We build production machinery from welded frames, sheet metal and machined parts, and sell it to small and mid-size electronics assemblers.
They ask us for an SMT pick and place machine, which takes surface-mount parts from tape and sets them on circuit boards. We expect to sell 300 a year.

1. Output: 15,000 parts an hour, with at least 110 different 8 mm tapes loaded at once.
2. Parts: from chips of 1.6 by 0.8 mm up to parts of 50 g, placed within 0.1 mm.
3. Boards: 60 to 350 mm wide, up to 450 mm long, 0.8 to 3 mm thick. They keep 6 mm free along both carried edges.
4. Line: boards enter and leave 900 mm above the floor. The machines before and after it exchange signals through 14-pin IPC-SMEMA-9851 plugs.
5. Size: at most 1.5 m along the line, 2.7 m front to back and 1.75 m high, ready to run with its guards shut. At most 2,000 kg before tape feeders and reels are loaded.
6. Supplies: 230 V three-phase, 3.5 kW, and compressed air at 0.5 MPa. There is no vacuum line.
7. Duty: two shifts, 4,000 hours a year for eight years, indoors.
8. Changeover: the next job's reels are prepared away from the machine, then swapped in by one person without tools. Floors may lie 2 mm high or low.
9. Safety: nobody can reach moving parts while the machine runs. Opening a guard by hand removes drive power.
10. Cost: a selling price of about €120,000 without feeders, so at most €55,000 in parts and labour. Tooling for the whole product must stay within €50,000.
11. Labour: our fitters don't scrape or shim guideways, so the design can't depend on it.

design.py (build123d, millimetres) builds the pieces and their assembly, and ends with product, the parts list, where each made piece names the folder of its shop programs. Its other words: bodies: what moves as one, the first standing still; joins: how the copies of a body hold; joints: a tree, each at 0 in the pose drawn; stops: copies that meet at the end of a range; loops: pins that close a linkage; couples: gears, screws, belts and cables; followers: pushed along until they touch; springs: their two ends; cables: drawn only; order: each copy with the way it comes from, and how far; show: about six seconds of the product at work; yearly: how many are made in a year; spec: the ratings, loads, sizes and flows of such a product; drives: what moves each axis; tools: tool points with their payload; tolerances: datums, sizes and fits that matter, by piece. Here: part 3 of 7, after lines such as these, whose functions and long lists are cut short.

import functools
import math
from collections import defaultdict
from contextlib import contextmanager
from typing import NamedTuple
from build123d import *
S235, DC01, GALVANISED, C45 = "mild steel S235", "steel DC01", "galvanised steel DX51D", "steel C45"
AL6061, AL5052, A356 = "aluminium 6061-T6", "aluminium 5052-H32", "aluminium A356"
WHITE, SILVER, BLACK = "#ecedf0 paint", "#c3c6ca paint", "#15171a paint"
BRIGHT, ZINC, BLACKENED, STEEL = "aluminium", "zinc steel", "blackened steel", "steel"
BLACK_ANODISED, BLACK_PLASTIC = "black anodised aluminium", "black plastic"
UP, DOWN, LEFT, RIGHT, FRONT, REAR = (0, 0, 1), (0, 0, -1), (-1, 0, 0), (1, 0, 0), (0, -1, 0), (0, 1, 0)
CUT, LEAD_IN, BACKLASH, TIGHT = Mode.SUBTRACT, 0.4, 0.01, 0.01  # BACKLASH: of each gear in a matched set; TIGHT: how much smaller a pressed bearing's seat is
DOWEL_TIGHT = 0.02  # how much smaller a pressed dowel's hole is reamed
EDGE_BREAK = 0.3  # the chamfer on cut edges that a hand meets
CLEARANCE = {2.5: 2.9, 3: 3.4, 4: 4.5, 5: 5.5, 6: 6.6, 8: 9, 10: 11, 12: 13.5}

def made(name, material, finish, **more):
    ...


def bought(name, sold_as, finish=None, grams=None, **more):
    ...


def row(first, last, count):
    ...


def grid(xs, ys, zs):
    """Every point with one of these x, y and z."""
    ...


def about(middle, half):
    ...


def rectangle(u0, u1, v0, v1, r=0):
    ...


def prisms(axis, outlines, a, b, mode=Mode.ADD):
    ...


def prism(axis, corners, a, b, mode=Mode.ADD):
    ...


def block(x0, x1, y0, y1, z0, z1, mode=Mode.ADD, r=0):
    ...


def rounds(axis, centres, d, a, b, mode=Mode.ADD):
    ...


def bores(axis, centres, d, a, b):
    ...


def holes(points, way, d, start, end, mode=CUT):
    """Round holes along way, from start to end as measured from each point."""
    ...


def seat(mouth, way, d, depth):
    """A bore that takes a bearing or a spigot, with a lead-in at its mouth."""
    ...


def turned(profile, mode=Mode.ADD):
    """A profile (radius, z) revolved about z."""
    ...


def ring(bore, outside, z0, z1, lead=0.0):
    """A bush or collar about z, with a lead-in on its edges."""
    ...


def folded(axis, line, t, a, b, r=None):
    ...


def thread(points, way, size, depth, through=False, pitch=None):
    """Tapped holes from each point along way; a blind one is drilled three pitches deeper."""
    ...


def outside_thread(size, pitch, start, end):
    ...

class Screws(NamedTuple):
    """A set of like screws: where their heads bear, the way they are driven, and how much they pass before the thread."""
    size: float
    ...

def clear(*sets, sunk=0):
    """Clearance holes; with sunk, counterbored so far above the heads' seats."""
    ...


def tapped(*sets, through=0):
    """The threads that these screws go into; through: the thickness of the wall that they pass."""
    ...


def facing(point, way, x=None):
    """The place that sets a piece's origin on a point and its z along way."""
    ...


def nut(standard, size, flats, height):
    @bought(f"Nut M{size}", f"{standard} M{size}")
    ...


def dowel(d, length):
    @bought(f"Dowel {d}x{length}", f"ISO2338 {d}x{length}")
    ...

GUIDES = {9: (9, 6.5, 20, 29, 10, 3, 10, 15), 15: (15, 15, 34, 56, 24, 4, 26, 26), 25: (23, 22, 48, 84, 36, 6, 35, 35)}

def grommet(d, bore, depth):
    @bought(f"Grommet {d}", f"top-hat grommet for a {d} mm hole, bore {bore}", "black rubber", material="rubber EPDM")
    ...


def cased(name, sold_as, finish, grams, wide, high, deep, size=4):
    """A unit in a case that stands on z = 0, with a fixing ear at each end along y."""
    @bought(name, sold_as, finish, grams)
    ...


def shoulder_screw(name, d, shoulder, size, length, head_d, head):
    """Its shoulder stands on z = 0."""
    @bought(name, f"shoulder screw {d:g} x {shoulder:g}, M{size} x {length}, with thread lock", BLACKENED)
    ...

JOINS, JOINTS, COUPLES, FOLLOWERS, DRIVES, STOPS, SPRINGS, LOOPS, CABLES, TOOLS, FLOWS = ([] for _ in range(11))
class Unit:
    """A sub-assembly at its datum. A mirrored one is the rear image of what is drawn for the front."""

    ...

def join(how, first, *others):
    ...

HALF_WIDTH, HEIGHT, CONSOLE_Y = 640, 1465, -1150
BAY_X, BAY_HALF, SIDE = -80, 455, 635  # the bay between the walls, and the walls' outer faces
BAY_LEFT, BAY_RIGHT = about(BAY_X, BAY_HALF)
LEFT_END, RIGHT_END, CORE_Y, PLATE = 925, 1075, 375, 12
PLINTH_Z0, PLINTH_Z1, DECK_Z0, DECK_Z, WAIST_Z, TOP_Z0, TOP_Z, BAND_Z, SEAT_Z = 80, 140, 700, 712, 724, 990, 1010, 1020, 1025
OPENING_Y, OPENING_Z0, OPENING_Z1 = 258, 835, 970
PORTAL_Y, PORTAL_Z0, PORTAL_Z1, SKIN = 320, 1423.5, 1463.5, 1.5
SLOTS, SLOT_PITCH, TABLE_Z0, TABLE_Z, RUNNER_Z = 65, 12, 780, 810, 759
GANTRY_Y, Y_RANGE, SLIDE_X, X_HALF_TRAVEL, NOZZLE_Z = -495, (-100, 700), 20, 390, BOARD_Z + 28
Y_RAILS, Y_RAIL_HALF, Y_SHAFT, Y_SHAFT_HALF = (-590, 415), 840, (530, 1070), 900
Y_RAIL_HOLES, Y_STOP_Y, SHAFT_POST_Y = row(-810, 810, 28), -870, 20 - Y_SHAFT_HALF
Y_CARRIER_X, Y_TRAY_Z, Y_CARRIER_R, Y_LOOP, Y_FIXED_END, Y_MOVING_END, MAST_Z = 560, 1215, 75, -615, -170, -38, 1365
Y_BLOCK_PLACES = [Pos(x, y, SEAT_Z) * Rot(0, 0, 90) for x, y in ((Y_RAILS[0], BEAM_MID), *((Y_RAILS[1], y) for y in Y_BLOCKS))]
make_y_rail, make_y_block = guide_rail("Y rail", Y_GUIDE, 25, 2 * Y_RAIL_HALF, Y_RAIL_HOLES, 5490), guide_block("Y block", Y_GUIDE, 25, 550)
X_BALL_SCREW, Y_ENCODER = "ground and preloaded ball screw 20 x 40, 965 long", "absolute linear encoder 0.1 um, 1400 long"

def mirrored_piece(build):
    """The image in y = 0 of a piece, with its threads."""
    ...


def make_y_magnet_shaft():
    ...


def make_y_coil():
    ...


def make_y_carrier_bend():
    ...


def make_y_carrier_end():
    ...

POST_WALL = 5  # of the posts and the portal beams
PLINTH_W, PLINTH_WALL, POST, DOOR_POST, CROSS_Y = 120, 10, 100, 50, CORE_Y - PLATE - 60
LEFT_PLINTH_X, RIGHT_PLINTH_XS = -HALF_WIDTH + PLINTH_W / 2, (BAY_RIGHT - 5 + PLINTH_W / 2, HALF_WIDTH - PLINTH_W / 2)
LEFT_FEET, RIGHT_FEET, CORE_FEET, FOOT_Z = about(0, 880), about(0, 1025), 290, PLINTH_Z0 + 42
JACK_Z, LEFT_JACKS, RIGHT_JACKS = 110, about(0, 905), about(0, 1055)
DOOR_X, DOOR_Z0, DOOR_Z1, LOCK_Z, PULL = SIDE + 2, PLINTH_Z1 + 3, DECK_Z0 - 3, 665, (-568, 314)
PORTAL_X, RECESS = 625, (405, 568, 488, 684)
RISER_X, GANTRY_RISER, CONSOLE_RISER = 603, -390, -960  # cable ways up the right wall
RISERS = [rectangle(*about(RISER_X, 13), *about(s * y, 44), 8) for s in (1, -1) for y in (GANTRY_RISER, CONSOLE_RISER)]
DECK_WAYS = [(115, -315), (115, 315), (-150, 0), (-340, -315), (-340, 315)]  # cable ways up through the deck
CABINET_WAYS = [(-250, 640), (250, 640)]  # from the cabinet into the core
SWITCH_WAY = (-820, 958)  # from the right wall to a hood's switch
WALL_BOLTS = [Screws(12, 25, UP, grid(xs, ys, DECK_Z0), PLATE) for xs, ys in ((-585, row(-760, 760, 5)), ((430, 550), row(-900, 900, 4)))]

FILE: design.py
# The walls are bolted down and dowelled, their holes reamed together with the deck's; then both rail seats are milled in one setting.
WALL_PINS, WALL_PIN_D, SHOULDER_H = [[(x, y) for y in about(0, end)] for x, end in ((-585, 680), (490, 800))], 12, 2
Y_RAIL_SCREWS = Screws(6, 25, DOWN, grid(Y_RAILS, Y_RAIL_HOLES, SEAT_Z + 13), 13)
# The pads of the shaft posts are milled and tapped in that same setting, so that the shaft lies true in the coils
SHAFT_PADS, SHAFT_PAD_Z = [rectangle(*about(Y_SHAFT[0], 66), *about(y, 21), 7) for y in about(0, SHAFT_POST_Y)], TOP_Z - 1
SHAFT_POST_SCREWS = Screws(8, 25, DOWN, grid(about(Y_SHAFT[0], 50), SHAFT_POST_Y, SHAFT_PAD_Z + 15), 15)
Y_STOP_SCREWS = Screws(8, 70, DOWN, grid(about(Y_RAILS[1], 16), Y_STOP_Y, TOP_Z + 58), 58)
PORTAL_SCREWS = Screws(6, 16, DOWN, grid(about(0, PORTAL_X), about(-PORTAL_Y, 9), PORTAL_Z0 + POST_WALL), POST_WALL)
Y_TRAY_SCREWS = Screws(6, 12, RIGHT, grid(PORTAL_X - 8, about(-PORTAL_Y, 18), Y_TRAY_Z + 30), 2, "Button").both()
LEFT_DOOR_SCREWS = Screws(5, 8, RIGHT, grid(-DOOR_X, about(0, 885), (DOOR_Z0 + 25, LOCK_Z)), 2, "Button")
RIGHT_DOOR_SCREWS = Screws(5, 8, LEFT, grid(DOOR_X, (-RIGHT_END + PLATE + DOOR_POST / 2, -12), about((DOOR_Z0 + DOOR_Z1) / 2, 250)), 2, "Button")
FILLER_SCREWS = [Screws(5, 8, (-s, 0, 0), grid(s * (DOOR_X + 2), about(0, OPENING_Y + 12), (738, OPENING_Z0 - 8, OPENING_Z1 + 14)), 2, "Button") for s in (-1, 1)]
POST_PLUG_SCREWS = Screws(6, 10, REAR, grid((-604, -568), -LEFT_END, (745, 835)), 0, "Button")
WALL_PLUG_SCREWS = Screws(6, 10, RIGHT, [(BAY_RIGHT, -1030, 925), (BAY_RIGHT, -945, 770)], 0, "Button")  # they shut the holes for options
GUIDE_Y, GUIDE_HALF, CLAMP_BODY = -655, 260, (29, 55, 618, 698)  # the cart guides, and the thickness, half width, foot and top of the clamp under each
GUIDE_SCREWS = [Screws(6, 30, (s, 0, 0), grid(BAY_X + s * (BAY_HALF - 20), row(*about(GUIDE_Y, 195), 4), RUNNER_Z + 22), 20) for s in (-1, 1)]
TABLE_CLAMP_SCREWS = [Screws(6, 30, (s, 0, 0), grid(BAY_X + s * (BAY_HALF - 20), about(GUIDE_Y, 47), (CLAMP_BODY[2] + 10, CLAMP_BODY[3] - 10)), 20) for s in (-1, 1)]
BRACKET_SCREWS = [Screws(5, 12, (s, 0, 0), grid(BAY_X + s * (BAY_HALF - 3), (-890, -830), 900), 3, "Button") for s in (-1, 1)]
BAY_COVER_Z = (793, 944)  # from the cart guide up to the bay bracket's top
BAY_COVER_SCREWS = [Screws(5, 12, (s, 0, 0), grid(BAY_X + s * (BAY_HALF - 2), -778, about(sum(BAY_COVER_Z) / 2, 50)), 2, "Button") for s in (-1, 1)]
CHEEK_SCREWS = [Screws(5, 10, (s, 0, 0), grid(BAY_X + s * (BAY_HALF - SKIN), ys, 975), SKIN, "Button") for s, ys in ((-1, (-885, -850)), (1, (-1040, -950)))]
RECESS_SCREWS = Screws(4, 8, FRONT, grid((RECESS[0] - 9, RECESS[1] + 9), -RIGHT_END + PLATE + 1.5, (RECESS[2] + 25, RECESS[3] - 25)), 1.5, "Button")
PANEL_T = 4
PANEL_X = BAY_RIGHT + PLATE + 10 + PANEL_T
PANEL_SCREWS = Screws(6, 25, LEFT, grid(PANEL_X, (-930, -310, 310, 930), (195, 575)), 10 + PANEL_T)


def box_tube(axis, u0, u1, v0, v1, wall, a, b):
    prism(axis, rectangle(u0, u1, v0, v1, 1.5 * wall), a, b)
    prism(axis, rectangle(u0 + wall, u1 - wall, v0 + wall, v1 - wall, 0.5 * wall), a, b, CUT)


def plinth(half, feet, jacks):
    """A plinth along y, about its own middle, tapped for its feet and for the anchor bolts in one side."""
    with BuildPart() as p:
        box_tube("y", *about(0, PLINTH_W / 2), PLINTH_Z0, PLINTH_Z1, PLINTH_WALL, -half, half)
        if feet:
            thread(grid(0, feet, PLINTH_Z0), UP, 20, PLINTH_WALL, through=True)
        if jacks:
            thread(grid(-PLINTH_W / 2, jacks, JACK_Z), RIGHT, 12, PLINTH_WALL, through=True)
    return p.part


@made("Left plinth", S235, WHITE)
def make_left_plinth():
    return plinth(LEFT_END + 1, LEFT_FEET, LEFT_JACKS)


@made("Right plinth", S235, WHITE)
def make_right_plinth():
    return plinth(RIGHT_END + 1, RIGHT_FEET, RIGHT_JACKS)


@made("Inner plinth", S235, WHITE)
def make_inner_plinth():
    return plinth(RIGHT_END + 1, None, None)


CROSS_ENDS = (LEFT_PLINTH_X + PLINTH_W / 2, RIGHT_PLINTH_XS[0] - PLINTH_W / 2)


@made("Cross plinth", S235, WHITE)
def make_cross_plinth():
    with BuildPart() as p:
        add(plinth((CROSS_ENDS[1] - CROSS_ENDS[0]) / 2, [CORE_FEET - sum(CROSS_ENDS) / 2], None))
        chamfer([edge for end in p.faces().filter_by(Plane.XZ) for edge in end.outer_wire().edges()], EDGE_BREAK)
    return p.part


@made("Left plinth cap", S235, WHITE)
def make_left_plinth_cap():
    with BuildPart() as p:
        prism("y", rectangle(*about(LEFT_PLINTH_X, PLINTH_W / 2), PLINTH_Z0, PLINTH_Z1, 3), -LEFT_END - 7, -LEFT_END - 1)
    return p.part


@made("Right plinth cap", S235, WHITE)
def make_right_plinth_cap():
    with BuildPart() as p:
        prism("y", rectangle(BAY_RIGHT - 5, HALF_WIDTH, PLINTH_Z0, PLINTH_Z1, 3), -RIGHT_END - 7, -RIGHT_END - 1)
    return p.part


@made("Left post", S235, WHITE)
def make_left_post():
    with BuildPart() as p:
        box_tube("z", -SIDE, BAY_LEFT, -LEFT_END, POST - LEFT_END, POST_WALL, PLINTH_Z1, DECK_Z0)
        tapped(LEFT_DOOR_SCREWS._replace(points=LEFT_DOOR_SCREWS.points[:2]), through=POST_WALL)
        tapped(Screws(5, 10, LEFT, [(BAY_LEFT + 2, y, z) for _, y, z in LEFT_DOOR_SCREWS.points[:2]], 2), through=POST_WALL)  # for the other hand
    return p.part


@made("Door post", S235, WHITE)
def make_door_post():
    with BuildPart() as p:
        box_tube("z", SIDE - DOOR_POST, SIDE, *about(0, DOOR_POST / 2), POST_WALL, PLINTH_Z1, DECK_Z0)
        thread(grid(SIDE, (-12, 0, 12), [z for _, _, z in RIGHT_DOOR_SCREWS.points[:2]]), LEFT, 5, POST_WALL, through=True)
    return p.part


@made("Left lower plate", S235, WHITE)
def make_left_lower_plate():
    with BuildPart() as p:
        prism("x", rectangle(*about(0, LEFT_END - POST), PLINTH_Z1, DECK_Z0), BAY_LEFT - PLATE, BAY_LEFT)
        prism("x", rectangle(-350, 350, 180, 660, 30), BAY_LEFT - PLATE, BAY_LEFT, CUT)  # service way into the core
        tapped(TABLE_CLAMP_SCREWS[0].both(), through=PLATE)
    return p.part


@made("Right lower plate", S235, WHITE)
def make_right_lower_plate():
    with BuildPart() as p:
        prism("x", rectangle(*about(0, RIGHT_END - PLATE), PLINTH_Z1, DECK_Z0), BAY_RIGHT, BAY_RIGHT + PLATE)
        bores("x", CABINET_WAYS, 76, BAY_RIGHT, BAY_RIGHT + PLATE)
        tapped(PANEL_SCREWS, EARTH_BAR_SCREWS, TABLE_CLAMP_SCREWS[1].both(), through=PLATE)
    return p.part


@made("Column plate", S235, WHITE)
def make_column_plate():
    with BuildPart() as p:
        prism("y", rectangle(BAY_RIGHT, SIDE, PLINTH_Z1, DECK_Z0), -RIGHT_END, PLATE - RIGHT_END)
        prism("y", rectangle(RECESS[0], RECESS[1], RECESS[2], RECESS[3], 10), -RIGHT_END, PLATE - RIGHT_END, CUT)
        tapped(RECESS_SCREWS, through=PLATE)
    return p.part


@made("Bulkhead", S235, WHITE)
def make_bulkhead():
    with BuildPart() as p:
        side = [(BAY_HALF - 30, PLINTH_Z0 + 25), (BAY_HALF - 30, PLINTH_Z1, 3), (BAY_HALF, PLINTH_Z1), (BAY_HALF, DECK_Z0)]
        prism("y", [(BAY_X + c[0], *c[1:]) for c in side] + [(BAY_X - c[0], *c[1:]) for c in side[::-1]], -CORE_Y, PLATE - CORE_Y)
        prisms("y", [rectangle(*about(BAY_X + s * 215, 165), 215, 470, 40) for s in (-1, 1)], -CORE_Y, PLATE - CORE_Y, CUT)
        bores("y", [(BAY_X + s * 120, 610) for s in (-1, 1)], 30, -CORE_Y, PLATE - CORE_Y)
        tapped(LOCK_SCREWS, DOCK_SCREWS, BAY_SWITCH_SCREWS, through=PLATE)
        clear(CUTTER_BED_SCREWS, CUTTER_CYLINDER_SCREWS)
    return p.part


@made("Pump shelf", S235, WHITE)
def make_pump_shelf():
    with BuildPart() as p:
        block(-400, 300, *about(0, CROSS_Y - 30), PLINTH_Z1, PLINTH_Z1 + 6, r=10)
        tapped(*[make.screws(length).moved(at) for make, at, length in CORE_UNITS], through=6)
    return p.part


@made("Deck", S235, WHITE)
def make_deck():
    left, right = BAY_LEFT + 12, BAY_RIGHT - 7
    half = [(-HALF_WIDTH, -LEFT_END - 9, 6), (left, -LEFT_END - 9, 6), (left, -CORE_Y, 5), (right, -CORE_Y, 5), (right, -RIGHT_END - 9, 6), (HALF_WIDTH, -RIGHT_END - 9, 6)]
    with BuildPart() as p:
        prism("z", half + [(x, -y, r) for x, y, r in half[::-1]], DECK_Z0, DECK_Z)
        prisms("z", RISERS, DECK_Z0, DECK_Z, CUT)
        bores("z", DECK_WAYS, 50, DECK_Z0, DECK_Z)
        bores("z", LIFT_POSTS, 28.2, DECK_Z0, DECK_Z)
        bores("z", WALL_PINS[0] + WALL_PINS[1], WALL_PIN_D - DOWEL_TIGHT, DECK_Z0, DECK_Z)
        clear(*WALL_BOLTS, LIFT_CYLINDER_SCREWS, PILLAR_SCREWS.both(), RAIL_STAND_SCREWS, SCREW_STAND_SCREWS)
        tapped(WIDTH_RAIL_SCREWS, BUSHING_SCREWS, WIDTH_BRACKET_SCREWS, HOME_SWITCH_SCREWS, through=PLATE)
    return p.part


@made("Left flange", S235, WHITE)
def make_left_flange():
    with BuildPart() as p:
        block(-HALF_WIDTH, BAY_LEFT + 8, *about(0, LEFT_END + 6), DECK_Z, WAIST_Z, r=6)
        bores("z", WALL_PINS[0], WALL_PIN_D + 0.02, DECK_Z, WAIST_Z)
        tapped(WALL_BOLTS[0], through=PLATE)
    return p.part


@made("Right flange", S235, WHITE)
def make_right_flange():
    with BuildPart() as p:
        block(BAY_RIGHT - 4, HALF_WIDTH, *about(0, RIGHT_END + 6), DECK_Z, WAIST_Z, r=6)
        prisms("z", RISERS, DECK_Z, WAIST_Z, CUT)
        bores("z", WALL_PINS[1], WALL_PIN_D + 0.02, DECK_Z, WAIST_Z)
        tapped(WALL_BOLTS[1], through=PLATE)
    return p.part


def upper_plate(k, half, x0, x1):
    """The bay side of an upper wall: k is 0 on the left, 1 on the right."""
    with BuildPart() as p:
        prism("x", rectangle(-half, half, WAIST_Z, TOP_Z0), x0, x1)
        prism("x", rectangle(-OPENING_Y, OPENING_Y, OPENING_Z0, OPENING_Z1, 8), x0, x1, CUT)
        if k:
            bores("x", [(y, SWITCH_WAY[1]) for y in about(0, SWITCH_WAY[0])], 18, x0, x1)
            tapped(WALL_PLUG_SCREWS.both(), through=PLATE)
        tapped(GUIDE_SCREWS[k].both(), BRACKET_SCREWS[k].both(), BAY_COVER_SCREWS[k].both(), CHEEK_SCREWS[k].both(), through=PLATE)
    return p.part


@made("Left upper plate", S235, WHITE)
def make_left_upper_plate():
    return upper_plate(0, LEFT_END - PLATE, BAY_LEFT - PLATE, BAY_LEFT)


@made("Right upper plate", S235, WHITE)
def make_right_upper_plate():
    return upper_plate(1, RIGHT_END - PLATE, BAY_RIGHT, BAY_RIGHT + PLATE)


def band(k, half):
    """The outer side of an upper wall, with the board opening."""
    x0, x1 = (s * (2 * k - 1) for s in (DOOR_X - 6, DOOR_X))
    with BuildPart() as p:
        prism("x", rectangle(-half, half, WAIST_Z, BAND_Z), x0, x1)
        prism("x", rectangle(-OPENING_Y, OPENING_Y, 752, OPENING_Z1, 14), x0, x1, CUT)
        tapped(FILLER_SCREWS[k], through=6)
    return p.part


@made("Left band", S235, WHITE)
def make_left_band():
    return band(0, LEFT_END - PLATE)


@made("Right band", S235, WHITE)
def make_right_band():
    return band(1, RIGHT_END - PLATE)


@made("Left end plate", S235, WHITE)
def make_left_end_plate():
    with BuildPart() as p:
        prism("y", rectangle(-DOOR_X, BAY_LEFT, WAIST_Z, BAND_Z), -LEFT_END, PLATE - LEFT_END)
        tapped(POST_PLUG_SCREWS, through=PLATE)
    return p.part


@made("Right end plate", S235, WHITE)
def make_right_end_plate():
    with BuildPart() as p:
        prism("y", rectangle(BAY_RIGHT, DOOR_X, WAIST_Z, BAND_Z), -RIGHT_END, PLATE - RIGHT_END)
    return p.part


@made("Left top plate", S235, WHITE)
def make_left_top_plate():
    with BuildPart() as p:
        block(6 - DOOR_X, BAY_LEFT, *about(0, LEFT_END - PLATE), TOP_Z0, TOP_Z)
    return p.part


@made("Right top plate", S235, WHITE)
def make_right_top_plate():
    with BuildPart() as p:
        block(BAY_RIGHT, DOOR_X - 6, *about(0, RIGHT_END - PLATE), TOP_Z0, TOP_Z)
        prisms("z", [[(min(x, RISER_X + 8), y, r) for x, y, r in way] for way in RISERS], TOP_Z0, TOP_Z, CUT)
        prisms("z", SHAFT_PADS, SHAFT_PAD_Z, TOP_Z, CUT)
        tapped(SHAFT_POST_SCREWS.both())
        tapped(Y_STOP_SCREWS.both(), through=TOP_Z - TOP_Z0)
    return p.part


SHOULDER_X = Y_RAILS[1] - GUIDES[25][0] / 2  # the right rail is laid against it, and the left one is set parallel to that


def rail_seat(x, right, shoulder=False):
    with BuildPart() as p:
        block(x - 25, x + right, -Y_RAIL_HALF, Y_RAIL_HALF, TOP_Z, SEAT_Z)
        if shoulder:
            block(x - 25, SHOULDER_X, -Y_RAIL_HALF, Y_RAIL_HALF, SEAT_Z, SEAT_Z + SHOULDER_H)
        thread(grid(x, Y_RAIL_HOLES, SEAT_Z), DOWN, 6, SEAT_Z - TOP_Z, through=True)
    return p.part


@made("Left rail seat", S235, STEEL)
def make_left_rail_seat():
    return rail_seat(Y_RAILS[0], 25)


@made("Right rail seat", S235, STEEL)
def make_right_rail_seat():
    return rail_seat(Y_RAILS[1], 55, shoulder=True)


@bought("Y scale", Y_ENCODER, "#c8a84a paint", 20)
def make_y_scale():
    with BuildPart() as p:
        block(453, 461, -700, 700, SEAT_Z, SEAT_Z + 0.3)
    return p.part


@made("Left portal post", S235, WHITE)
def make_left_portal_post():
    with BuildPart() as p:
        prism("x", rectangle(*about(-PORTAL_Y, 30), TOP_Z, PORTAL_Z0), -PORTAL_X - 6, -PORTAL_X + 6)
        tapped(PORTAL_SCREWS._replace(points=PORTAL_SCREWS.points[:2]))
    return p.part


@made("Right portal post", S235, WHITE)
def make_right_portal_post():
    with BuildPart() as p:
        prism("x", rectangle(*about(-PORTAL_Y, 30), TOP_Z, PORTAL_Z0), PORTAL_X - 6, PORTAL_X + 6)
        tapped(PORTAL_SCREWS._replace(points=PORTAL_SCREWS.points[2:]))
        tapped(Y_TRAY_SCREWS._replace(points=Y_TRAY_SCREWS.points[:2]), through=PLATE)
    return p.part


@bought("Levelling foot", "levelling foot 95 with M20 stem and rubber pad", "#3a3128 paint", 1100)
def make_levelling_foot():
    with BuildPart() as p:
        turned([(0, 0), (44, 0), (47.5, 4), (47.5, 22, 4), (40, 30), (20, 42), (10, 44), (10, FOOT_Z), (0, FOOT_Z)])
        outside_thread(20, 2.5, (0, 0, 46), (0, 0, FOOT_Z))
    return p.part


make_foot_nut = nut("ISO4032", 20, 30, 18)


@bought("Anchor bolt", "anchor knob bolt M12 x 35", BLACKENED, 90)
def make_anchor_bolt():
    with BuildPart() as p:
        turned([(0, -14), (6, -14), (6, 0), (10, 0), (10, 8), (7, 9), (7, 18), (14, 20), (14, 32, 4), (0, 32)])
        outside_thread(12, 1.75, (0, 0, 0), (0, 0, -14))
    return p.part


@made("Shaft post", AL6061, BLACK_ANODISED)
def make_shaft_post():
    x, z = Y_SHAFT
    with BuildPart() as p:
        side = [(60, SHAFT_PAD_Z), (60, SHAFT_PAD_Z + 15), (38, SHAFT_PAD_Z + 15, 7), (38, z + 40, 10)]
        prism("y", [(x + c[0], *c[1:]) for c in side] + [(x - c[0], *c[1:]) for c in side[::-1]], *about(SHAFT_POST_Y, 15))
        seat((x, SHAFT_POST_Y + 15, z), FRONT, 50.04, 30)
        thread([(x, SHAFT_POST_Y, z + 40)], DOWN, 8, 17, through=True)
        clear(SHAFT_POST_SCREWS)
    return p.part


@made("Y stop", S235, BLACKENED)
def make_y_stop():
    with BuildPart() as p:
        block(*about(Y_RAILS[1], 30), *about(Y_STOP_Y, 12.5), TOP_Z, TOP_Z + 80)
        clear(Y_STOP_SCREWS, sunk=22)
    return p.part


@made("Portal beam", S235, "#b8bcbf paint")
def make_portal_beam():
    with BuildPart() as p:
        box_tube("x", *about(-PORTAL_Y, 20), PORTAL_Z0, PORTAL_Z1, POST_WALL, -SIDE, SIDE)
        clear(PORTAL_SCREWS, sunk=40)
        tapped(ROOF_SCREWS._replace(points=ROOF_SCREWS.points[:3]), *COVER_TOP_SCREWS, HINGE_SCREWS, WORK_LIGHT_SCREWS, through=POST_WALL)
        tapped(HINGE_SCREWS.mirrored().moved(Pos(0, -2 * PORTAL_Y)), through=POST_WALL)  # for the other hand
    return p.part


Y_TRAY_X0 = Y_CARRIER_X - 38
Y_CARRIER_FIXED_SCREWS = Screws(4, 6, UP, grid(Y_CARRIER_X, about(Y_FIXED_END, 6), Y_TRAY_Z - 2), 2, "Button")
TRAY_BOX_SCREWS = Screws(5, 10, UP, grid(572, about(0, 70), Y_TRAY_Z - 2), 2, "Button")


@made("Y tray", GALVANISED, ZINC)
def make_y_tray():
    with BuildPart() as p:
        folded("y", [(Y_TRAY_X0, Y_TRAY_Z + 20), (Y_TRAY_X0, Y_TRAY_Z - 2), (PORTAL_X - 6, Y_TRAY_Z - 2), (PORTAL_X - 6, Y_TRAY_Z + 42)], 2, -700, 700)
        prisms("z", [rectangle(*about(RISER_X, 8), *about(s * GANTRY_RISER, 60), 7) for s in (-1, 1)], Y_TRAY_Z - 2, Y_TRAY_Z, CUT)
        clear(Y_TRAY_SCREWS, Y_CARRIER_FIXED_SCREWS.both(), TRAY_BOX_SCREWS)
    return p.part


@bought("Tray junction box", "connector box with keyed sockets for both gantries", "#9a9da2 paint", 500)
def make_tray_junction_box():
    with BuildPart() as p:
        block(Y_TRAY_X0 + 5, 614, -100, 100, Y_TRAY_Z, Y_TRAY_Z + 80, r=2)
        tapped(TRAY_BOX_SCREWS)
    return p.part


FRAME, FRONT_END, REAR_END = Unit(travel=700), Unit(travel=700), Unit(mirrored=True, travel=700)
ENDS = (FRONT_END, REAR_END)

def build_base():
    u = FRAME
    left = u.put(make_left_plinth, Pos(LEFT_PLINTH_X, 0))
    cross = u.put(make_cross_plinth, *[Pos(sum(CROSS_ENDS) / 2, y) * Rot(0, 0, -90) for y in about(0, CROSS_Y)])
    inner = u.put(make_inner_plinth, Pos(RIGHT_PLINTH_XS[0], 0))
    right = u.put(make_right_plinth, Pos(RIGHT_PLINTH_XS[1], 0) * Rot(0, 0, 180))
    for plinth_copy in (left, inner):
        join("weld", plinth_copy, *cross)
    for e in ENDS:
        join("weld", e.put(make_left_plinth_cap, way=FRONT), left)
        join("weld", e.put(make_right_plinth_cap, way=FRONT), inner, right)
    join("weld", u.put(make_pump_shelf), *cross)
    left_plate, right_plate = u.put(make_left_lower_plate), u.put(make_right_lower_plate)
    join("weld", left_plate, left)
    join("weld", right_plate, inner)
    walls = [left_plate, right_plate]
    for e, under in zip(ENDS, cross):
        walls += [bulkhead := e.put(make_bulkhead), post := u.put(make_left_post, Rot(0, 0, 180) * Pos(SIDE - BAY_LEFT, 0) if e.mirrored else Location()), column := e.put(make_column_plate)]
        join("weld", bulkhead, under, left_plate, right_plate)
        join("weld", post, left, left_plate)
        join("weld", column, right_plate, inner, right)
    posts = u.put(make_door_post, *[Pos(0, y) for y in row(*about(0, RIGHT_END - PLATE - DOOR_POST / 2), 3)])
    join("weld", right, *posts)
    join("weld", deck := u.put(make_deck), *walls, *posts)
    join("press", deck, *u.put(grommet(50, 43, PLATE), *[Pos(*at, DECK_Z) for at in DECK_WAYS], travel=50))
    join("press", right_plate, *u.put(grommet(76, 68, PLATE), *[facing((BAY_RIGHT + PLATE, *at), RIGHT) for at in CABINET_WAYS], way=RIGHT, travel=50))
    feet = grid(LEFT_PLINTH_X, LEFT_FEET, 0) + grid(RIGHT_PLINTH_XS[1], RIGHT_FEET, 0) + grid(CORE_FEET, about(0, CROSS_Y), 0)
    u.put(make_foot_nut, *[Pos(x, y, PLINTH_Z0 - 18) for x, y, _ in feet], way=DOWN, travel=50)
    u.put(make_levelling_foot, *[Pos(f) for f in feet], way=DOWN, travel=150)
    for s, ys in ((-1, LEFT_JACKS), (1, RIGHT_JACKS)):
        u.put(make_anchor_bolt, *[facing((s * HALF_WIDTH, y, JACK_Z), (s, 0, 0)) for y in ys], way=(s, 0, 0), travel=50)


def build_walls():
    u = FRAME
    for name, way, flange, plate, top, rail_bar, end, outer, post in (
            ("left wall", LEFT, make_left_flange, make_left_upper_plate, make_left_top_plate, make_left_rail_seat, make_left_end_plate, make_left_band, make_left_portal_post),
            ("right wall", RIGHT, make_right_flange, make_right_upper_plate, make_right_top_plate, make_right_rail_seat, make_right_end_plate, make_right_band, make_right_portal_post)):
        with u.group(name, way=way):
            foot, inner, lid = u.put(flange), u.put(plate), u.put(top)
            join("weld", inner, foot, lid)
            join("weld", lid, bar := u.put(rail_bar))
            for e in ENDS:
                join("weld", e.put(end, way=FRONT), foot, inner, lid)
                join("weld", e.put(post), lid)
            join("weld", u.put(outer), foot, lid)
    join("press", "Deck-1", *u.put(dowel(WALL_PIN_D, 24), *[Pos(*at, DECK_Z0) for at in WALL_PINS[0] + WALL_PINS[1]], way=DOWN, travel=40))
    u.screw(*WALL_BOLTS, travel=60)
    join("glue", bar, u.put(make_y_scale))  # self-adhesive steel tape
    for e in ENDS:
        e.screw(POST_PLUG_SCREWS)
        join("press", inner, e.put(grommet(18, 10, 3), facing((BAY_RIGHT, *SWITCH_WAY), LEFT, UP), way=LEFT, travel=50))


def build_y_axes():
    """Rails, blocks and the magnet shaft with both coils; gives the coils."""
    u = FRAME
    u.put(make_y_rail, *[Pos(x, 0, SEAT_Z) * Rot(0, 0, 90) for x in Y_RAILS])
    u.screw(Y_RAIL_SCREWS)
    gantries = [Unit(Pos(0, GANTRY_Y), n == 2, f"beam {n}") for n in (1, 2)]
    for g in gantries:
        for at in Y_BLOCK_PLACES[::-1]:
            g.put(make_y_block, at, way=FRONT, travel=500)
    with u.group("Y motors"):
        u.put(make_y_magnet_shaft, facing((Y_SHAFT[0], 0, Y_SHAFT[1]), REAR))
        coils = [g.put(make_y_coil, along=True) for g in gantries]
        for e in ENDS:
            e.put(make_shaft_post, way=FRONT)
            e.screw(Screws(8, 16, DOWN, [(Y_SHAFT[0], SHAFT_POST_Y, Y_SHAFT[1] + 41)], 0, "Set"))
    for e in ENDS:
        e.put(make_y_stop)
        e.screw(SHAFT_POST_SCREWS, Y_STOP_SCREWS)
    return coils


def build_y_carriers():
    u = FRAME
    with u.group("Y tray", way=FRONT, travel=1800):
        u.put(make_y_tray)
        u.put(make_tray_junction_box)
        for e in ENDS:
            e.put(make_y_carrier_end, Pos(Y_CARRIER_X, Y_FIXED_END, Y_TRAY_Z + 14) * Rot(0, 0, 90), even="x")
        u.screw(TRAY_BOX_SCREWS, Y_CARRIER_FIXED_SCREWS.both())
    u.screw(Y_TRAY_SCREWS)
    for n, e in enumerate(ENDS, 1):
        e.put(make_y_carrier_bend, Pos(Y_CARRIER_X, Y_LOOP, Y_TRAY_Z + 14 + Y_CARRIER_R) * Rot(0, 0, 90), body=f"Y carrier {n}", even="z")
        e.joint(f"Y carrier {n}", "slide", "frame", f"Y carrier {n}", (Y_CARRIER_X, Y_LOOP, Y_TRAY_Z), REAR, [v / 2 for v in Y_RANGE], lifts_off=True, slack=True)
        COUPLES.append({"follows": f"Y carrier {n}", "drive": f"Y{n}", "ratio": 0.5, "cable": True})


# ================================================================ covers, consoles and hoods
CAP_Y, CAP_Z0, CAP_KINK_Z, RIDGE_Y, BROW = -932, 955, 1198, -858, (-918, 1438)
CONSOLE_Z0, CONSOLE_Z1, SLOPE_TOP, SLOPE_FOOT, CHEEK_Y = 968, 1219, (-1076, HEIGHT), (-1125, 1221), -364
CONSOLE_X, WINDOW_Y, WINDOW_Z = (BAY_RIGHT + HALF_WIDTH - SKIN) / 2, -964, 1418
BUTTON_XS, SWITCH_XS, BUTTON_Z, SWITCH_Z, STOP_Z = row(*about(CONSOLE_X, 74), 4), about(CONSOLE_X, 74), 1140, 1188, 1053
SLOPE = math.degrees(math.atan2(SLOPE_TOP[0] - SLOPE_FOOT[0], SLOPE_TOP[1] - SLOPE_FOOT[1]))
ON_SLOPE = Pos(CONSOLE_X, (SLOPE_TOP[0] + SLOPE_FOOT[0]) / 2, (SLOPE_TOP[1] + SLOPE_FOOT[1]) / 2) * Rot(90 - SLOPE, 0, 0)
LAMP, ROOF_FAN = (CONSOLE_X, -440), (CONSOLE_X, -200)
HOOD_AXIS, PANE_X1, HOOD_OPEN, HINGE_XS = (-349, 1448), 268, 90, about(BAY_X, 310)
HOOD_CHEEK_T, HOOD_GAP = 3, 3  # a hood's cheeks, and the room between each and the cover beside it
HOOD_X0, HOOD_X1 = about(BAY_X, BAY_HALF - SKIN - HOOD_GAP - HOOD_CHEEK_T)
HOOD_LINE = [(-358, 1454), (-934, 1454, 90), (-952, 1015, 12), (-912, 951)]  # the frame's outer face
HOOD_HEM, BRACKET_Z, BUMPER_Y, SWITCH_X, SWITCH_Y = (-882, HOOD_LINE[-1][1]), 944, -892, BAY_RIGHT - 23, -860
BUMPER_XS = about(BAY_X, SWITCH_X - 1 - BAY_X)  # the right one stands between the screws of the switch's actuator
# Against the hood's weight the struts give 43 of 73 N m when it is shut, as much at 25 degrees, and 59 against 19 when it is up.
STRUT_XS, STRUT_FOOT, STRUT_HEAD, STRUT_EYE = about(BAY_X, 400), (-440, 1406), (-768, 1425), 6.2
STRUT_LENGTH = math.dist(STRUT_FOOT, STRUT_HEAD)
STRUT_STROKE = round(((Vector(STRUT_HEAD) - Vector(HOOD_AXIS)).rotate(Axis.Z, -HOOD_OPEN) + Vector(HOOD_AXIS) - Vector(STRUT_FOOT)).length - STRUT_LENGTH, 1) + 0.1

ROOF_SCREWS = Screws(5, 8, DOWN, grid(row(-470, 310, 3), -PORTAL_Y, HEIGHT), SKIN, "Button").both()
COVER_TOP_SCREWS = [Screws(5, 8, DOWN, grid(xs, -PORTAL_Y, HEIGHT), SKIN, "Button") for xs in (about((SKIN - HALF_WIDTH + BAY_LEFT) / 2, 22), about(CONSOLE_X, 95))]
HINGE_SCREWS = Screws(5, 10, REAR, grid([x + d for x in HINGE_XS for d in (-35, 35)], -PORTAL_Y - 23, 1434), 3, "Button")
HINGE_HOOD_SCREWS = Screws(5, 8, DOWN, grid([x + d for x in HINGE_XS for d in (-35, 35)], -405, 1454), 2, "Button")
WORK_LIGHT_X, WORK_LIGHT_LENGTH = 55, 200
WORK_LIGHT_SCREWS = Screws(4, 8, UP, grid(about(WORK_LIGHT_X, WORK_LIGHT_LENGTH / 2 + 6), -PORTAL_Y, PORTAL_Z0 - 2), 2)
HOOD_SWITCH_SCREWS = Screws(4, 10, UP, grid(SWITCH_X, about(SWITCH_Y, 11), BRACKET_Z - 3), 3, "Button")
ACTUATOR_SCREWS = Screws(4, 8, UP, grid(about(SWITCH_X - 1, 10), BUMPER_Y, HOOD_HEM[1]), 2, "Button")
SCREEN_SCREWS = Screws(4, 8, UP, grid((-50, 50), (-50, 50), -SKIN), SKIN, "Button").moved(ON_SLOPE)  # VESA 100
LAMP_SCREWS = Screws(4, 8, UP, grid(about(LAMP[0], 70), LAMP[1], HEIGHT - SKIN), SKIN, "Button")
ROOF_FAN_SCREWS = Screws(4, 8, UP, grid(about(ROOF_FAN[0], 52.5), about(ROOF_FAN[1], 52.5), HEIGHT - SKIN), SKIN, "Button")
FACE_LEAN = math.atan2(HOOD_LINE[1][0] - HOOD_LINE[2][0], HOOD_LINE[1][1] - HOOD_LINE[2][1])
PANE_XS, PANE_ZS = row(HOOD_X0 + 20, PANE_X1 - 14, 4), row(1030, 1340, 3)
PANE_SCREWS = [Screws(4, 12, (0, math.cos(FACE_LEAN), -math.sin(FACE_LEAN)), [(x, HOOD_LINE[2][0] + (z - HOOD_LINE[2][1]) * math.tan(FACE_LEAN) - 4 / math.cos(FACE_LEAN), z)
                                                                        for z in PANE_ZS for x in (PANE_XS if z == PANE_ZS[0] else PANE_XS[::3])], 6, "Button", False),
               Screws(4, 12, DOWN, grid(row(PANE_XS[0], PANE_XS[-1], 3), -470, 1458), 6, "Button", False)]  # dry, in lock nuts: thread lock would crack the pane


@made("Left door", DC01, WHITE)
def make_left_door():
    with BuildPart() as p:
        prism("x", rectangle(*about(0, LEFT_END - 8), DOOR_Z0 + 8, DOOR_Z1 - 8, 3), -DOOR_X, -SIDE)
        folded("y", [(-SIDE + 20, DOOR_Z1), (-DOOR_X, DOOR_Z1), (-DOOR_X, DOOR_Z0), (-SIDE + 20, DOOR_Z0)], 2, *about(0, LEFT_END - POST - 5))
        prism("x", rectangle(*about(PULL[0], 14), *about(PULL[1], 32), 3), -DOOR_X, -SIDE, CUT)
        clear(LEFT_DOOR_SCREWS)
    return p.part


@bought("Door pull", "flush snap-in pull 28 x 64", BLACK_PLASTIC, 30, material="PA6")
def make_door_pull():
    with BuildPart() as p:
        prism("x", rectangle(*about(PULL[0], 17), *about(PULL[1], 35), 4), -DOOR_X - 2, -DOOR_X)
        prism("x", rectangle(*about(PULL[0], 13.9), *about(PULL[1], 31.9), 3), -DOOR_X, -SIDE + 16)
        prism("y", [(-SIDE, PULL[1] - 32.5), (-SIDE + 6, PULL[1] - 31), (-SIDE + 6, PULL[1] + 31), (-SIDE, PULL[1] + 32.5)], *about(PULL[0], 6))
        prism("x", rectangle(*about(PULL[0], 11), *about(PULL[1], 29), 2), -DOOR_X - 2, -SIDE + 12, CUT)
    return p.part


@made("Right door", DC01, WHITE)
def make_right_door():
    y0, y1 = -RIGHT_END + 2, -1
    with BuildPart() as p:
        prism("x", rectangle(y0, y1, DOOR_Z0 + 8, DOOR_Z1 - 8, 3), SIDE, DOOR_X)
        folded("y", [(SIDE - 20, DOOR_Z0), (DOOR_X, DOOR_Z0), (DOOR_X, DOOR_Z1), (SIDE - 20, DOOR_Z1)], 2, y0 + 66, y1 - 30)
        vents = [rectangle(y, y + 90, z - 3, z + 3, 2.9) for y in (-800, -580, -360) for side in (-1, 1) for z in [(DOOR_Z0 + DOOR_Z1) / 2 + side * h for h in row(170, 230, 5)]]
        prisms("x", vents, SIDE, DOOR_X, CUT)
        clear(RIGHT_DOOR_SCREWS)
    return p.part


@made("Opening filler", DC01, WHITE)
def make_opening_filler():
    x, end, y, z0, z1 = -DOOR_X, -HALF_WIDTH - 30, OPENING_Y, OPENING_Z0 + 2, OPENING_Z1
    with BuildPart() as p:  # its inner edges fold out to a tunnel for the boards
        prism("x", rectangle(*about(0, y + 22), 728, z1 + 25, 5), x - 2, x)
        prism("x", rectangle(*about(0, y + 4), z0 - 4, z1 + 4), x - 2, x, CUT)
        folded("z", [(end, y), (x, y), (x, y + 6)], 2, z0 + 1, z1 - 1)
        folded("z", [(x, -y - 6), (x, -y), (end, -y)], 2, z0 + 1, z1 - 1)
        folded("y", [(end, z1), (x, z1), (x, z1 + 6)], 2, *about(0, y - 1))
        folded("y", [(x, z0 - 6), (x, z0), (end, z0)], 2, *about(0, y - 1))
        clear(FILLER_SCREWS[0])
    return p.part


CAP_LINE = [(-0.5, HEIGHT), (RIDGE_Y, HEIGHT, 6), (*BROW, 6), (CAP_Y, CAP_KINK_Z, 6), (CAP_Y, CAP_Z0)]
ROOF_LINE = [(-0.5, HEIGHT), (*SLOPE_TOP, 3), SLOPE_FOOT]
PANEL_LINE = [(SLOPE_FOOT[0] + 12, CONSOLE_Z1), (CONSOLE_Y, CONSOLE_Z1, 3), (CONSOLE_Y, CONSOLE_Z0, 8), (-RIGHT_END - 1, CONSOLE_Z0)]


def edge_of(line):
    """The outline of a side sheet along a cap that is folded to this line."""
    return [(c[0], c[1], c[2] + SKIN) if len(c) > 2 else c for c in line]


@made("Left side cover", DC01, SILVER)
def make_left_side_cover():
    with BuildPart() as p:  # two of them meet in a seam over the board opening
        prism("x", [*edge_of(CAP_LINE), (-916, CAP_Z0), (-916, BAND_Z - 2, 2), (CAP_LINE[0][0], BAND_Z - 2)], -HALF_WIDTH, SKIN - HALF_WIDTH)
        chamfer(p.edges().group_by(Axis.X)[0], EDGE_BREAK)
    return p.part


@made("Corner cap", DC01, SILVER)
def make_corner_cap():
    with BuildPart() as p:
        folded("x", CAP_LINE, SKIN, SKIN - HALF_WIDTH, BAY_LEFT)
        chamfer(p.edges().group_by(Axis.Z)[0].sort_by(Axis.Y)[0], EDGE_BREAK)
        clear(COVER_TOP_SCREWS[0])
    return p.part


@made("Left cheek", DC01, SILVER)
def make_left_cheek():
    with BuildPart() as p:
        prism("x", [(CHEEK_Y, HEIGHT), *edge_of(CAP_LINE)[1:], (-830, CAP_Z0), (-830, WINDOW_Z, 20), (CHEEK_Y, WINDOW_Z)], BAY_LEFT, BAY_LEFT + SKIN)
        clear(CHEEK_SCREWS[0])
    return p.part


CONSOLE_EDGE = [*edge_of(ROOF_LINE)[1:], (SLOPE_FOOT[0], CONSOLE_Z1), *edge_of(PANEL_LINE)[1:3]]
SEAM_Y, SEAM_R, SEAM, KEY_HOLE = -1070, 25, 1, (-1085, 1250)  # the seam round the button panel's side, and the hole for a key beside the screen


@made("Right side cover", DC01, SILVER)
def make_right_side_cover():
    with BuildPart() as p:
        prism("x", [ROOF_LINE[0], *CONSOLE_EDGE, (-RIGHT_END + 10, CONSOLE_Z0), (-RIGHT_END + 10, BAND_Z - 2, 2), (-0.5, BAND_Z - 2)], HALF_WIDTH - SKIN, HALF_WIDTH)
        chamfer(p.edges().group_by(Axis.X)[-1], EDGE_BREAK)
    return p.part


@made("Console cheek", DC01, SILVER)
def make_console_cheek():
    seam = [(SEAM_Y + SEAM, SLOPE_FOOT[1], SEAM_R + SEAM), (SEAM_Y + SEAM, CONSOLE_Z0 - 4)]
    with BuildPart() as p:
        prism("x", [(CHEEK_Y, HEIGHT), *edge_of(ROOF_LINE)[1:], *seam, (-975, 946), (-918, 952), (-918, BAND_Z), (WINDOW_Y, BAND_Z + 6, 6), (WINDOW_Y, WINDOW_Z, 20), (CHEEK_Y, WINDOW_Z)], BAY_RIGHT - SKIN, BAY_RIGHT)
        bores("x", [KEY_HOLE], 10, BAY_RIGHT - SKIN, BAY_RIGHT)
        clear(CHEEK_SCREWS[1])
    return p.part


@made("Panel cheek", DC01, SILVER)
def make_panel_cheek():
    with BuildPart() as p:
        prism("x", [(SEAM_Y, CONSOLE_Z1, SEAM_R), *edge_of(PANEL_LINE)[1:3], (SEAM_Y, CONSOLE_Z0)], BAY_RIGHT - SKIN, BAY_RIGHT)
        chamfer(p.edges().filter_by(Plane.YZ), EDGE_BREAK)
    return p.part


CONSOLE_SPAN = (BAY_RIGHT, HALF_WIDTH - SKIN)


@made("Console roof", DC01, SILVER)
def make_console_roof():
    with BuildPart() as p:
        folded("x", ROOF_LINE, SKIN, *CONSOLE_SPAN)
        bores("z", [ROOF_FAN], 112, HEIGHT - SKIN, HEIGHT)
        bores("z", [LAMP], 16, HEIGHT - SKIN, HEIGHT)
        holes([(ON_SLOPE * Pos(0, 0, 1)).position], (ON_SLOPE * Pos(0, 0, -1)).position - ON_SLOPE.position, 40, 0, 4)
        clear(COVER_TOP_SCREWS[1], SCREEN_SCREWS, LAMP_SCREWS, ROOF_FAN_SCREWS)
    return p.part


@made("Console panel", DC01, SILVER)
def make_console_panel():
    face = (CONSOLE_Y, CONSOLE_Y + SKIN)
    with BuildPart() as p:
        folded("x", PANEL_LINE, SKIN, *CONSOLE_SPAN)
        bores("y", [(x, BUTTON_Z) for x in BUTTON_XS] + [(x, SWITCH_Z) for x in SWITCH_XS], 16.2, *face)
        bores("y", [(CONSOLE_X, STOP_Z)], 22.3, *face)
        prism("y", rectangle(*about(CONSOLE_X, 116), 1109, 1111), *face, CUT)
        chamfer(p.edges(Select.LAST).group_by(Axis.Y)[0], EDGE_BREAK)
    return p.part


@bought("Touchscreen", "12.1 inch touchscreen monitor 24 V, VESA 100", BLACK_PLASTIC, 1900)
def make_touchscreen():
    with BuildPart() as p:
        block(-133, 133, -122, 136, 0, 24, r=6)
        block(-115.5, 115.5, -89.5, 113.5, 21.5, 24, CUT)
        thread(grid((-50, 50), (-50, 50), 0), UP, 4, 8)
    return p.part


@bought("Screen glass", "12.1 inch touchscreen monitor 24 V, VESA 100", "#46618a plastic", 100, material="glass")
def make_screen_glass():
    with BuildPart() as p:
        block(-114, 114, -88, 112, 22.5, 23.5)
    return p.part


@bought("Screen gasket", "12.1 inch touchscreen monitor 24 V, VESA 100", "black rubber", 5, material="foam")
def make_screen_gasket():
    with BuildPart() as p:
        block(-115.5, 115.5, -89.5, 113.5, 21.5, 22.5)
        block(-108, 108, -82, 106, 21.5, 22.5, CUT)
    return p.part


def panel_unit(name, sold_as, finish, grams, d, front):
    """A control that is screwed into a panel's hole: its collar on z = 0, its ring nut behind the sheet."""
    @bought(name, sold_as, finish, grams)
    def make_control():
        with BuildPart() as p:
            front()
            ring(0, d, -30, 0)
            outside_thread(d, 1, (0, 0, 0), (0, 0, -12))
        return p.part
    return make_control


def ring_nut(d, finish=BLACK_PLASTIC):
    @bought(f"Ring nut M{d}", f"ring nut M{d}x1 for panel controls", finish)
    def make_ring_nut():
        with BuildPart() as p:
            ring(0, d + 5, 0, 4)
            thread([(0, 0, 0)], UP, d, 4, through=True, pitch=1)
        return p.part
    return make_ring_nut


def button_face():
    block(-12, 12, -9, 9, 0, 6, r=1.5)
    block(-9.5, 9.5, -6.5, 6.5, 6, 9, r=1)


def switch_face():
    block(-13, 13, -11, 11, 0, 7, r=1.5)
    block(-2, 2, -8, 8, 7, 15, r=1)


def mushroom():
    turned([(0, 0), (14, 0), (14, 10), (20, 11), (20, 19, 3), (6, 23), (0, 23)])


make_white_button = panel_unit("White button", "lit push button 16 mm, 24 V, white", "#dcdcd4 plastic", 12, 16, button_face)
make_green_button = panel_unit("Green button", "lit push button 16 mm, 24 V, green", "#2f9e45 plastic", 12, 16, button_face)
make_selector = panel_unit("Selector switch", "selector switch 16 mm, 24 V", BLACK_PLASTIC, 14, 16, switch_face)
make_stop_button = panel_unit("Emergency stop button", "emergency stop button 22 mm, two normally closed contacts", "#d8322a plastic", 40, 22, mushroom)
make_button_nut, make_stop_nut = ring_nut(16), ring_nut(22)


@bought("Stop collar", "yellow legend ring 52 x 22.3 for stop buttons", "#f2c814 plastic", 3)
def make_stop_collar():
    with BuildPart() as p:
        ring(22.3, 52, 0, 1)
    return p.part


@bought("Signal lamp", "signal lamp 24 V 4 W, three colours, lying, with buzzer", "#dfe6df plastic", 350)
def make_signal_lamp():
    x, y = LAMP
    with BuildPart() as p:
        prism("y", [(x - 90, HEIGHT), (x + 90, HEIGHT), (x + 86, HEIGHT + 92, 15), (x - 86, HEIGHT + 92, 15)], y + 14, y + 18)
        block(*about(x, 90), *about(y, 18), HEIGHT, HEIGHT + 12)
        rounds("x", [(y - 5, HEIGHT + 62)], 40, *about(x, 68))
        tapped(LAMP_SCREWS)
    return p.part


@bought("Roof fan", "fan 120 x 32 with guard, 24 V 6 W", BLACK_PLASTIC, 220)
def make_roof_fan():
    x, y = ROOF_FAN
    with BuildPart() as p:
        block(*about(x, 60), *about(y, 60), HEIGHT, HEIGHT + 32, r=6)
        with BuildSketch(Plane.XY.offset(HEIGHT)):
            with Locations(ROOF_FAN):
                with PolarLocations(39, 14):
                    SlotOverall(32, 8)
        extrude(amount=32, mode=CUT)
        tapped(ROOF_FAN_SCREWS)
    return p.part


@made("Roof", DC01, SILVER)
def make_roof():
    with BuildPart() as p:
        block(BAY_LEFT + 1, BAY_RIGHT - 1, *about(0, PORTAL_Y + 19), PORTAL_Z1, HEIGHT, r=2)
        clear(ROOF_SCREWS)
    return p.part


@made("Recess", DC01, BLACK)
def make_recess():
    y, (x0, x1, z0, z1) = PLATE - RIGHT_END, RECESS
    with BuildPart() as p:
        prism("y", rectangle(x0 - 15, x1 + 15, z0 - 10, z1 + 10, 3), y, y + 1.5)
        bores("y", [ISOLATOR, AIR_KNOB], 22.3, y, y + 1.5)
        clear(RECESS_SCREWS)
    return p.part


ISOLATOR, AIR_KNOB, RECESS_STUD = (510, 615), (438, 580), (545, 505)


def isolator_face():
    block(-32, 32, -32, 32, 0, 8, r=5)
    block(-28, 28, -7, 7, 8, 32, r=5)


def knob_face():
    turned([(0, 0), (19, 0), (19, 4), (8, 5), (8, 18, 2), (0, 18)])


make_isolator = panel_unit("Main isolator", "main switch 3-pole 400 V 32 A, lockable", BLACK_PLASTIC, 130, 22, isolator_face)
make_air_valve = panel_unit("Air shut-off valve", "air shut-off valve 3/2, 8 mm tube, 1 MPa", "#d9d41c plastic", 40, 22, knob_face)
make_mains_inlet = panel_unit("Mains inlet", "three-phase inlet 230 V 32 A with earth and strain relief", BLACK_PLASTIC, 130, 22, lambda: ring(0, 50, 0, 32, 3))
make_air_inlet = panel_unit("Air inlet", "bulkhead air coupling for 8 mm tube, 1 MPa", "brass", 120, 22, lambda: ring(0, 28, 0, 26, 2))


# The finger pull in the hood's lower slope, z into the sheet
HOOD_PULL = facing(((HOOD_X0 + 6 + PANE_X1) / 2, *[(a + b) / 2 for a, b in zip(HOOD_LINE[2], HOOD_LINE[3])]),
                   (0, HOOD_LINE[2][1] - HOOD_LINE[3][1], HOOD_LINE[3][0] - HOOD_LINE[2][0]), RIGHT)


def pull_window(long, wide, r):
    with BuildSketch(Plane(HOOD_PULL)) as sketch:
        RectangleRounded(long, wide, r)
    extrude(sketch.sketch, amount=6, both=True, mode=CUT)


def hood_frame():
    with BuildPart() as p:
        folded("x", [*HOOD_LINE, HOOD_HEM], 2, HOOD_X0, HOOD_X1)
        prism("y", rectangle(HOOD_X0 + 38, PANE_X1 - 30, PANE_ZS[0] + 12, 1350, 12), -960, -920, CUT)
        pull_window(64, 28, 3)
        clear(*PANE_SCREWS, HINGE_HOOD_SCREWS, ACTUATOR_SCREWS)
    return p.part


@made("Front hood frame", DC01, BLACK)
def make_front_hood_frame():
    return hood_frame()


@made("Rear hood frame", DC01, BLACK)
def make_rear_hood_frame():
    return mirrored_piece(hood_frame)


PANE_LINE = [(-440, HOOD_LINE[0][1]), *HOOD_LINE[1:]]


@made("Hood pane", "PC", "#23222e clear plastic")
def make_hood_pane():
    line = [(c[0], c[1], c[2] + 2) if len(c) > 2 else c for c in PANE_LINE[::-1]]
    with BuildPart() as p:
        folded("x", line, 4, HOOD_X0 + 6, PANE_X1)
        pull_window(74, 38, 6)
        for s in PANE_SCREWS:
            holes(s.points, s.way, 5.5, 0, 4)  # wide, as the pane grows with heat
    return p.part


@made("Hood cheek", DC01, BLACK)
def make_hood_cheek():
    outer = [(c[0], c[1], c[2] + 2) if len(c) > 2 else c for c in HOOD_LINE[1:]]
    with BuildPart() as p:
        prism("x", [(-385, HOOD_LINE[0][1]), *outer, (-900, 958), (-895, 1405, 30), (-385, 1405, 10)], HOOD_X0 - HOOD_CHEEK_T, HOOD_X0)
        chamfer(p.edges().filter_by(Plane.YZ), EDGE_BREAK)
    return p.part


HINGE = "butt hinge 100, steel, cranked, with tapped leaf"


@bought("Hinge leaf", HINGE, ZINC)
def make_hinge_leaf():
    y, z = HOOD_AXIS
    with BuildPart() as p:
        block(-50, 50, -PORTAL_Y - 23, -PORTAL_Y - 20, 1427, z)
        block(-25, 25, y, -PORTAL_Y - 20, z - 4, z + 2)
        rounds("x", [HOOD_AXIS], 10, -25, 25)
        rounds("x", [HOOD_AXIS], 5, -50, 50)
        holes(grid((-35, 35), -PORTAL_Y - 23, 1434), REAR, CLEARANCE[5], 0, 3)
    return p.part


@bought("Hinge strap", HINGE, ZINC)
def make_hinge_strap():
    y, z = HOOD_AXIS
    with BuildPart() as p:
        block(-50, 50, -430, y - 7, z - 1, z + 4)
        for x0, x1 in ((-50, -25.1), (25.1, 50)):
            block(x0, x1, y - 7, y, z, z + 4)
            rounds("x", [HOOD_AXIS], 10, x0, x1)
        bores("x", [HOOD_AXIS], 5.06, -50, 50)
        thread(grid((-35, 35), -405, z + 4), DOWN, 5, 5, through=True)
    return p.part


@made("Strut lug", S235, "#b8bcbf paint")
def make_strut_lug():
    (y, z), (front, back) = STRUT_FOOT, about(-PORTAL_Y, 20)
    with BuildPart() as p:
        prism("x", [(y - 11, z - 11, 10), (back, z - 11, 10), (back, PORTAL_Z0), (front, PORTAL_Z0), (front, 1440), (y + 30, z + 11, 20), (y - 11, z + 11, 10)], -4, 4)
        thread([(4, y, z)], LEFT, 6, 8, through=True)
    return p.part


@made("Hood lug", S235, BLACK)
def make_hood_lug():
    (y, z), top = STRUT_HEAD, HOOD_LINE[0][1] - 2
    with BuildPart() as p:
        prism("x", [(y - 70, top), (y - 70, top - 6, 3), (y - 12, z - 11, 10), (y + 11, z - 11, 10), (y + 11, z + 11, 4), (y + 70, top - 6, 3), (y + 70, top)], -4, 4)
        thread([(4, y, z)], LEFT, 6, 8, through=True)
    return p.part


STRUT = "gas strut 350 N, 15 x 6, stroke 140, with eyes"


@bought("Strut tube", STRUT, BLACK, 90)
def make_strut_tube():
    with BuildPart() as p:
        rounds("x", [(0, 0)], 16, -3, 3)
        block(-3, 3, -5, 5, 0, 14)
        ring(0, 15, 14, 195)
        bores("z", [(0, 0)], 6.06, 20, 195)
        bores("z", [(0, 0)], 12.06, 20, 30 + STRUT_STROKE)
        bores("x", [(0, 0)], 8.1, -3, 3)
    return p.part


@bought("Strut rod", STRUT, "chrome")
def make_strut_rod():
    with BuildPart() as p:
        ring(0, 6, 22, STRUT_LENGTH - 14)
        ring(0, 12, 22, 30)
        rounds("x", [(0, STRUT_LENGTH)], 16, -3.05, 3.05)
        block(-3.05, 3.05, -5, 5, STRUT_LENGTH - 14, STRUT_LENGTH)
        bores("x", [(0, STRUT_LENGTH)], 8.1, -4, 4)
    return p.part


make_strut_pin = shoulder_screw("Strut pin", 8, STRUT_EYE, 6, 8, 13, 4)


@bought("Hood bumper", "self-adhesive rubber bumper 10 x 7", "black rubber", 1, material="rubber EPDM")
def make_hood_bumper():
    with BuildPart() as p:
        turned([(0, 0), (5, 0), (5, HOOD_HEM[1] - BRACKET_Z, 2), (0, HOOD_HEM[1] - BRACKET_Z)])
    return p.part


@bought("Hood switch", "coded safety switch 24 V, two channels, on within 8 mm, off beyond 15", "#b02a22 plastic", 40)
def make_hood_switch():
    with BuildPart() as p:
        block(*about(SWITCH_X, 13), *about(SWITCH_Y, 18), BRACKET_Z, BRACKET_Z + 22, r=2)
        tapped(HOOD_SWITCH_SCREWS)
    return p.part


@bought("Switch actuator", "coded actuator for a safety switch, two M4 inserts", "#b02a22 plastic", 15)
def make_switch_actuator():
    with BuildPart() as p:
        block(*about(SWITCH_X - 1, 15), *about(BUMPER_Y, 10), HOOD_HEM[1] + 2, HOOD_HEM[1] + 15, r=2)
        tapped(ACTUATOR_SCREWS)
    return p.part


make_work_light = cased("Work light", "LED work light 24 V 3 W", "#4a4d50 plastic", 300, 30, WORK_LIGHT_LENGTH, 38)


# The feeder table floats on its cart. In the bay a cylinder at each side lifts it off the cart, onto a cone pin and against its guide's upper flank.
GUIDE_FACE, GROOVE_FLOOR, FLARE, FLARE_LENGTH = 424.5, 446, 10, 40  # from the bay's middle
RUNNER_X, RUNNER_W, RUNNER_H, DATUM_PIN_Y, DATUM_PIN_D = 435, 20, 20, GUIDE_Y + 85, 8  # the grooves' floors lead the runners to within 1
RUNNER_YS, RUNNER_NOSE, CLAMP_ROD_X = (-800, -425), (8, 16), 434  # the nose's taper: across, along
TABLE_DROP, TABLE_FLOAT, CLAMP_STROKE = 8, 2, 15  # the floor may lie 2.5 high or low
DATUM_Z, GUIDE_Z = RUNNER_Z + RUNNER_H / 2, about(RUNNER_Z, 33)
DATUM_PIN_SCREW = Screws(4, 12, DOWN, [(-RUNNER_X, DATUM_PIN_Y + 12, GUIDE_Z[1] + 3)], 3, "Button")
TABLE_CLAMP = "flat air cylinder, oval piston as bore 50, stroke 15, 0.5 MPa, with pilot check valve and two reed sensors"

@made("Cart guide", AL6061, "#8b8d8a anodised aluminium")
def make_cart_guide():
    low = DATUM_Z - RUNNER_H - CLAMP_STROKE
    with BuildPart() as p:  # the left one, x from the bay's middle
        prism("x", rectangle(*about(GUIDE_Y, GUIDE_HALF), *GUIDE_Z, 14), -BAY_HALF, -GUIDE_FACE)
        mouth = [(GUIDE_Y - GUIDE_HALF - 1, 7), (GUIDE_Y - GUIDE_HALF + 25, 0), (GUIDE_Y + GUIDE_HALF - 25, 0), (GUIDE_Y + GUIDE_HALF + 1, 7)]
        prism("x", [(y, low) for y, _ in mouth[::3]] + [(y, DATUM_Z + z) for y, z in mouth[::-1]], -GROOVE_FLOOR, -GUIDE_FACE, CUT)
        block(-GROOVE_FLOOR, -GUIDE_FACE, *about(GUIDE_Y, 12), GUIDE_Z[0], low, CUT)  # way for the clamp's rod
        for s in (-1, 1):  # the cart may come in 9 aside
            end = GUIDE_Y + s * GUIDE_HALF
            prism("z", [(-GUIDE_FACE, end - s * FLARE_LENGTH), (-GUIDE_FACE, end), (-GUIDE_FACE - FLARE, end)], *GUIDE_Z, CUT)
        bores("z", [(-RUNNER_X, DATUM_PIN_Y)], DATUM_PIN_D - DOWEL_TIGHT, DATUM_Z, GUIDE_Z[1])
        clear(GUIDE_SCREWS[0].moved(Pos(-BAY_X, 0)), sunk=12)
        tapped(DATUM_PIN_SCREW)
    return p.part


@bought("Datum pin", "flanged locating pin 8 x 28 with cone nose, hardened", STEEL)
def make_datum_pin():
    r, top = DATUM_PIN_D / 2, GUIDE_Z[1] - DATUM_Z
    with BuildPart() as p:
        turned([(0, -5), (r - 2.8, -5), (r, -1.2), (r, top), (0, top)])
        block(-5, 5, -5, 17, top, top + DATUM_PIN_SCREW.grip, r=4)
        clear(DATUM_PIN_SCREW.moved(Pos(RUNNER_X, -DATUM_PIN_Y, -DATUM_Z)))
    return p.part


@bought("Table clamp body", TABLE_CLAMP, BRIGHT, material="aluminium")
def make_table_clamp_body():
    thick, half, z0, z1 = CLAMP_BODY
    with BuildPart() as p:
        block(-BAY_HALF, thick - BAY_HALF, *about(GUIDE_Y, half), z0, z1, r=3)
        bores("z", [(-CLAMP_ROD_X, GUIDE_Y)], 12.06, z0 + 10, z1)
        clear(TABLE_CLAMP_SCREWS[0].moved(Pos(-BAY_X, 0)), sunk=9)
    return p.part


@bought("Table clamp rod", TABLE_CLAMP, "chrome")
def make_table_clamp_rod():
    with BuildPart() as p:
        rounds("z", [(-CLAMP_ROD_X, GUIDE_Y)], 12, CLAMP_BODY[2] + 10 + CLAMP_STROKE, DATUM_Z - RUNNER_H)
    return p.part
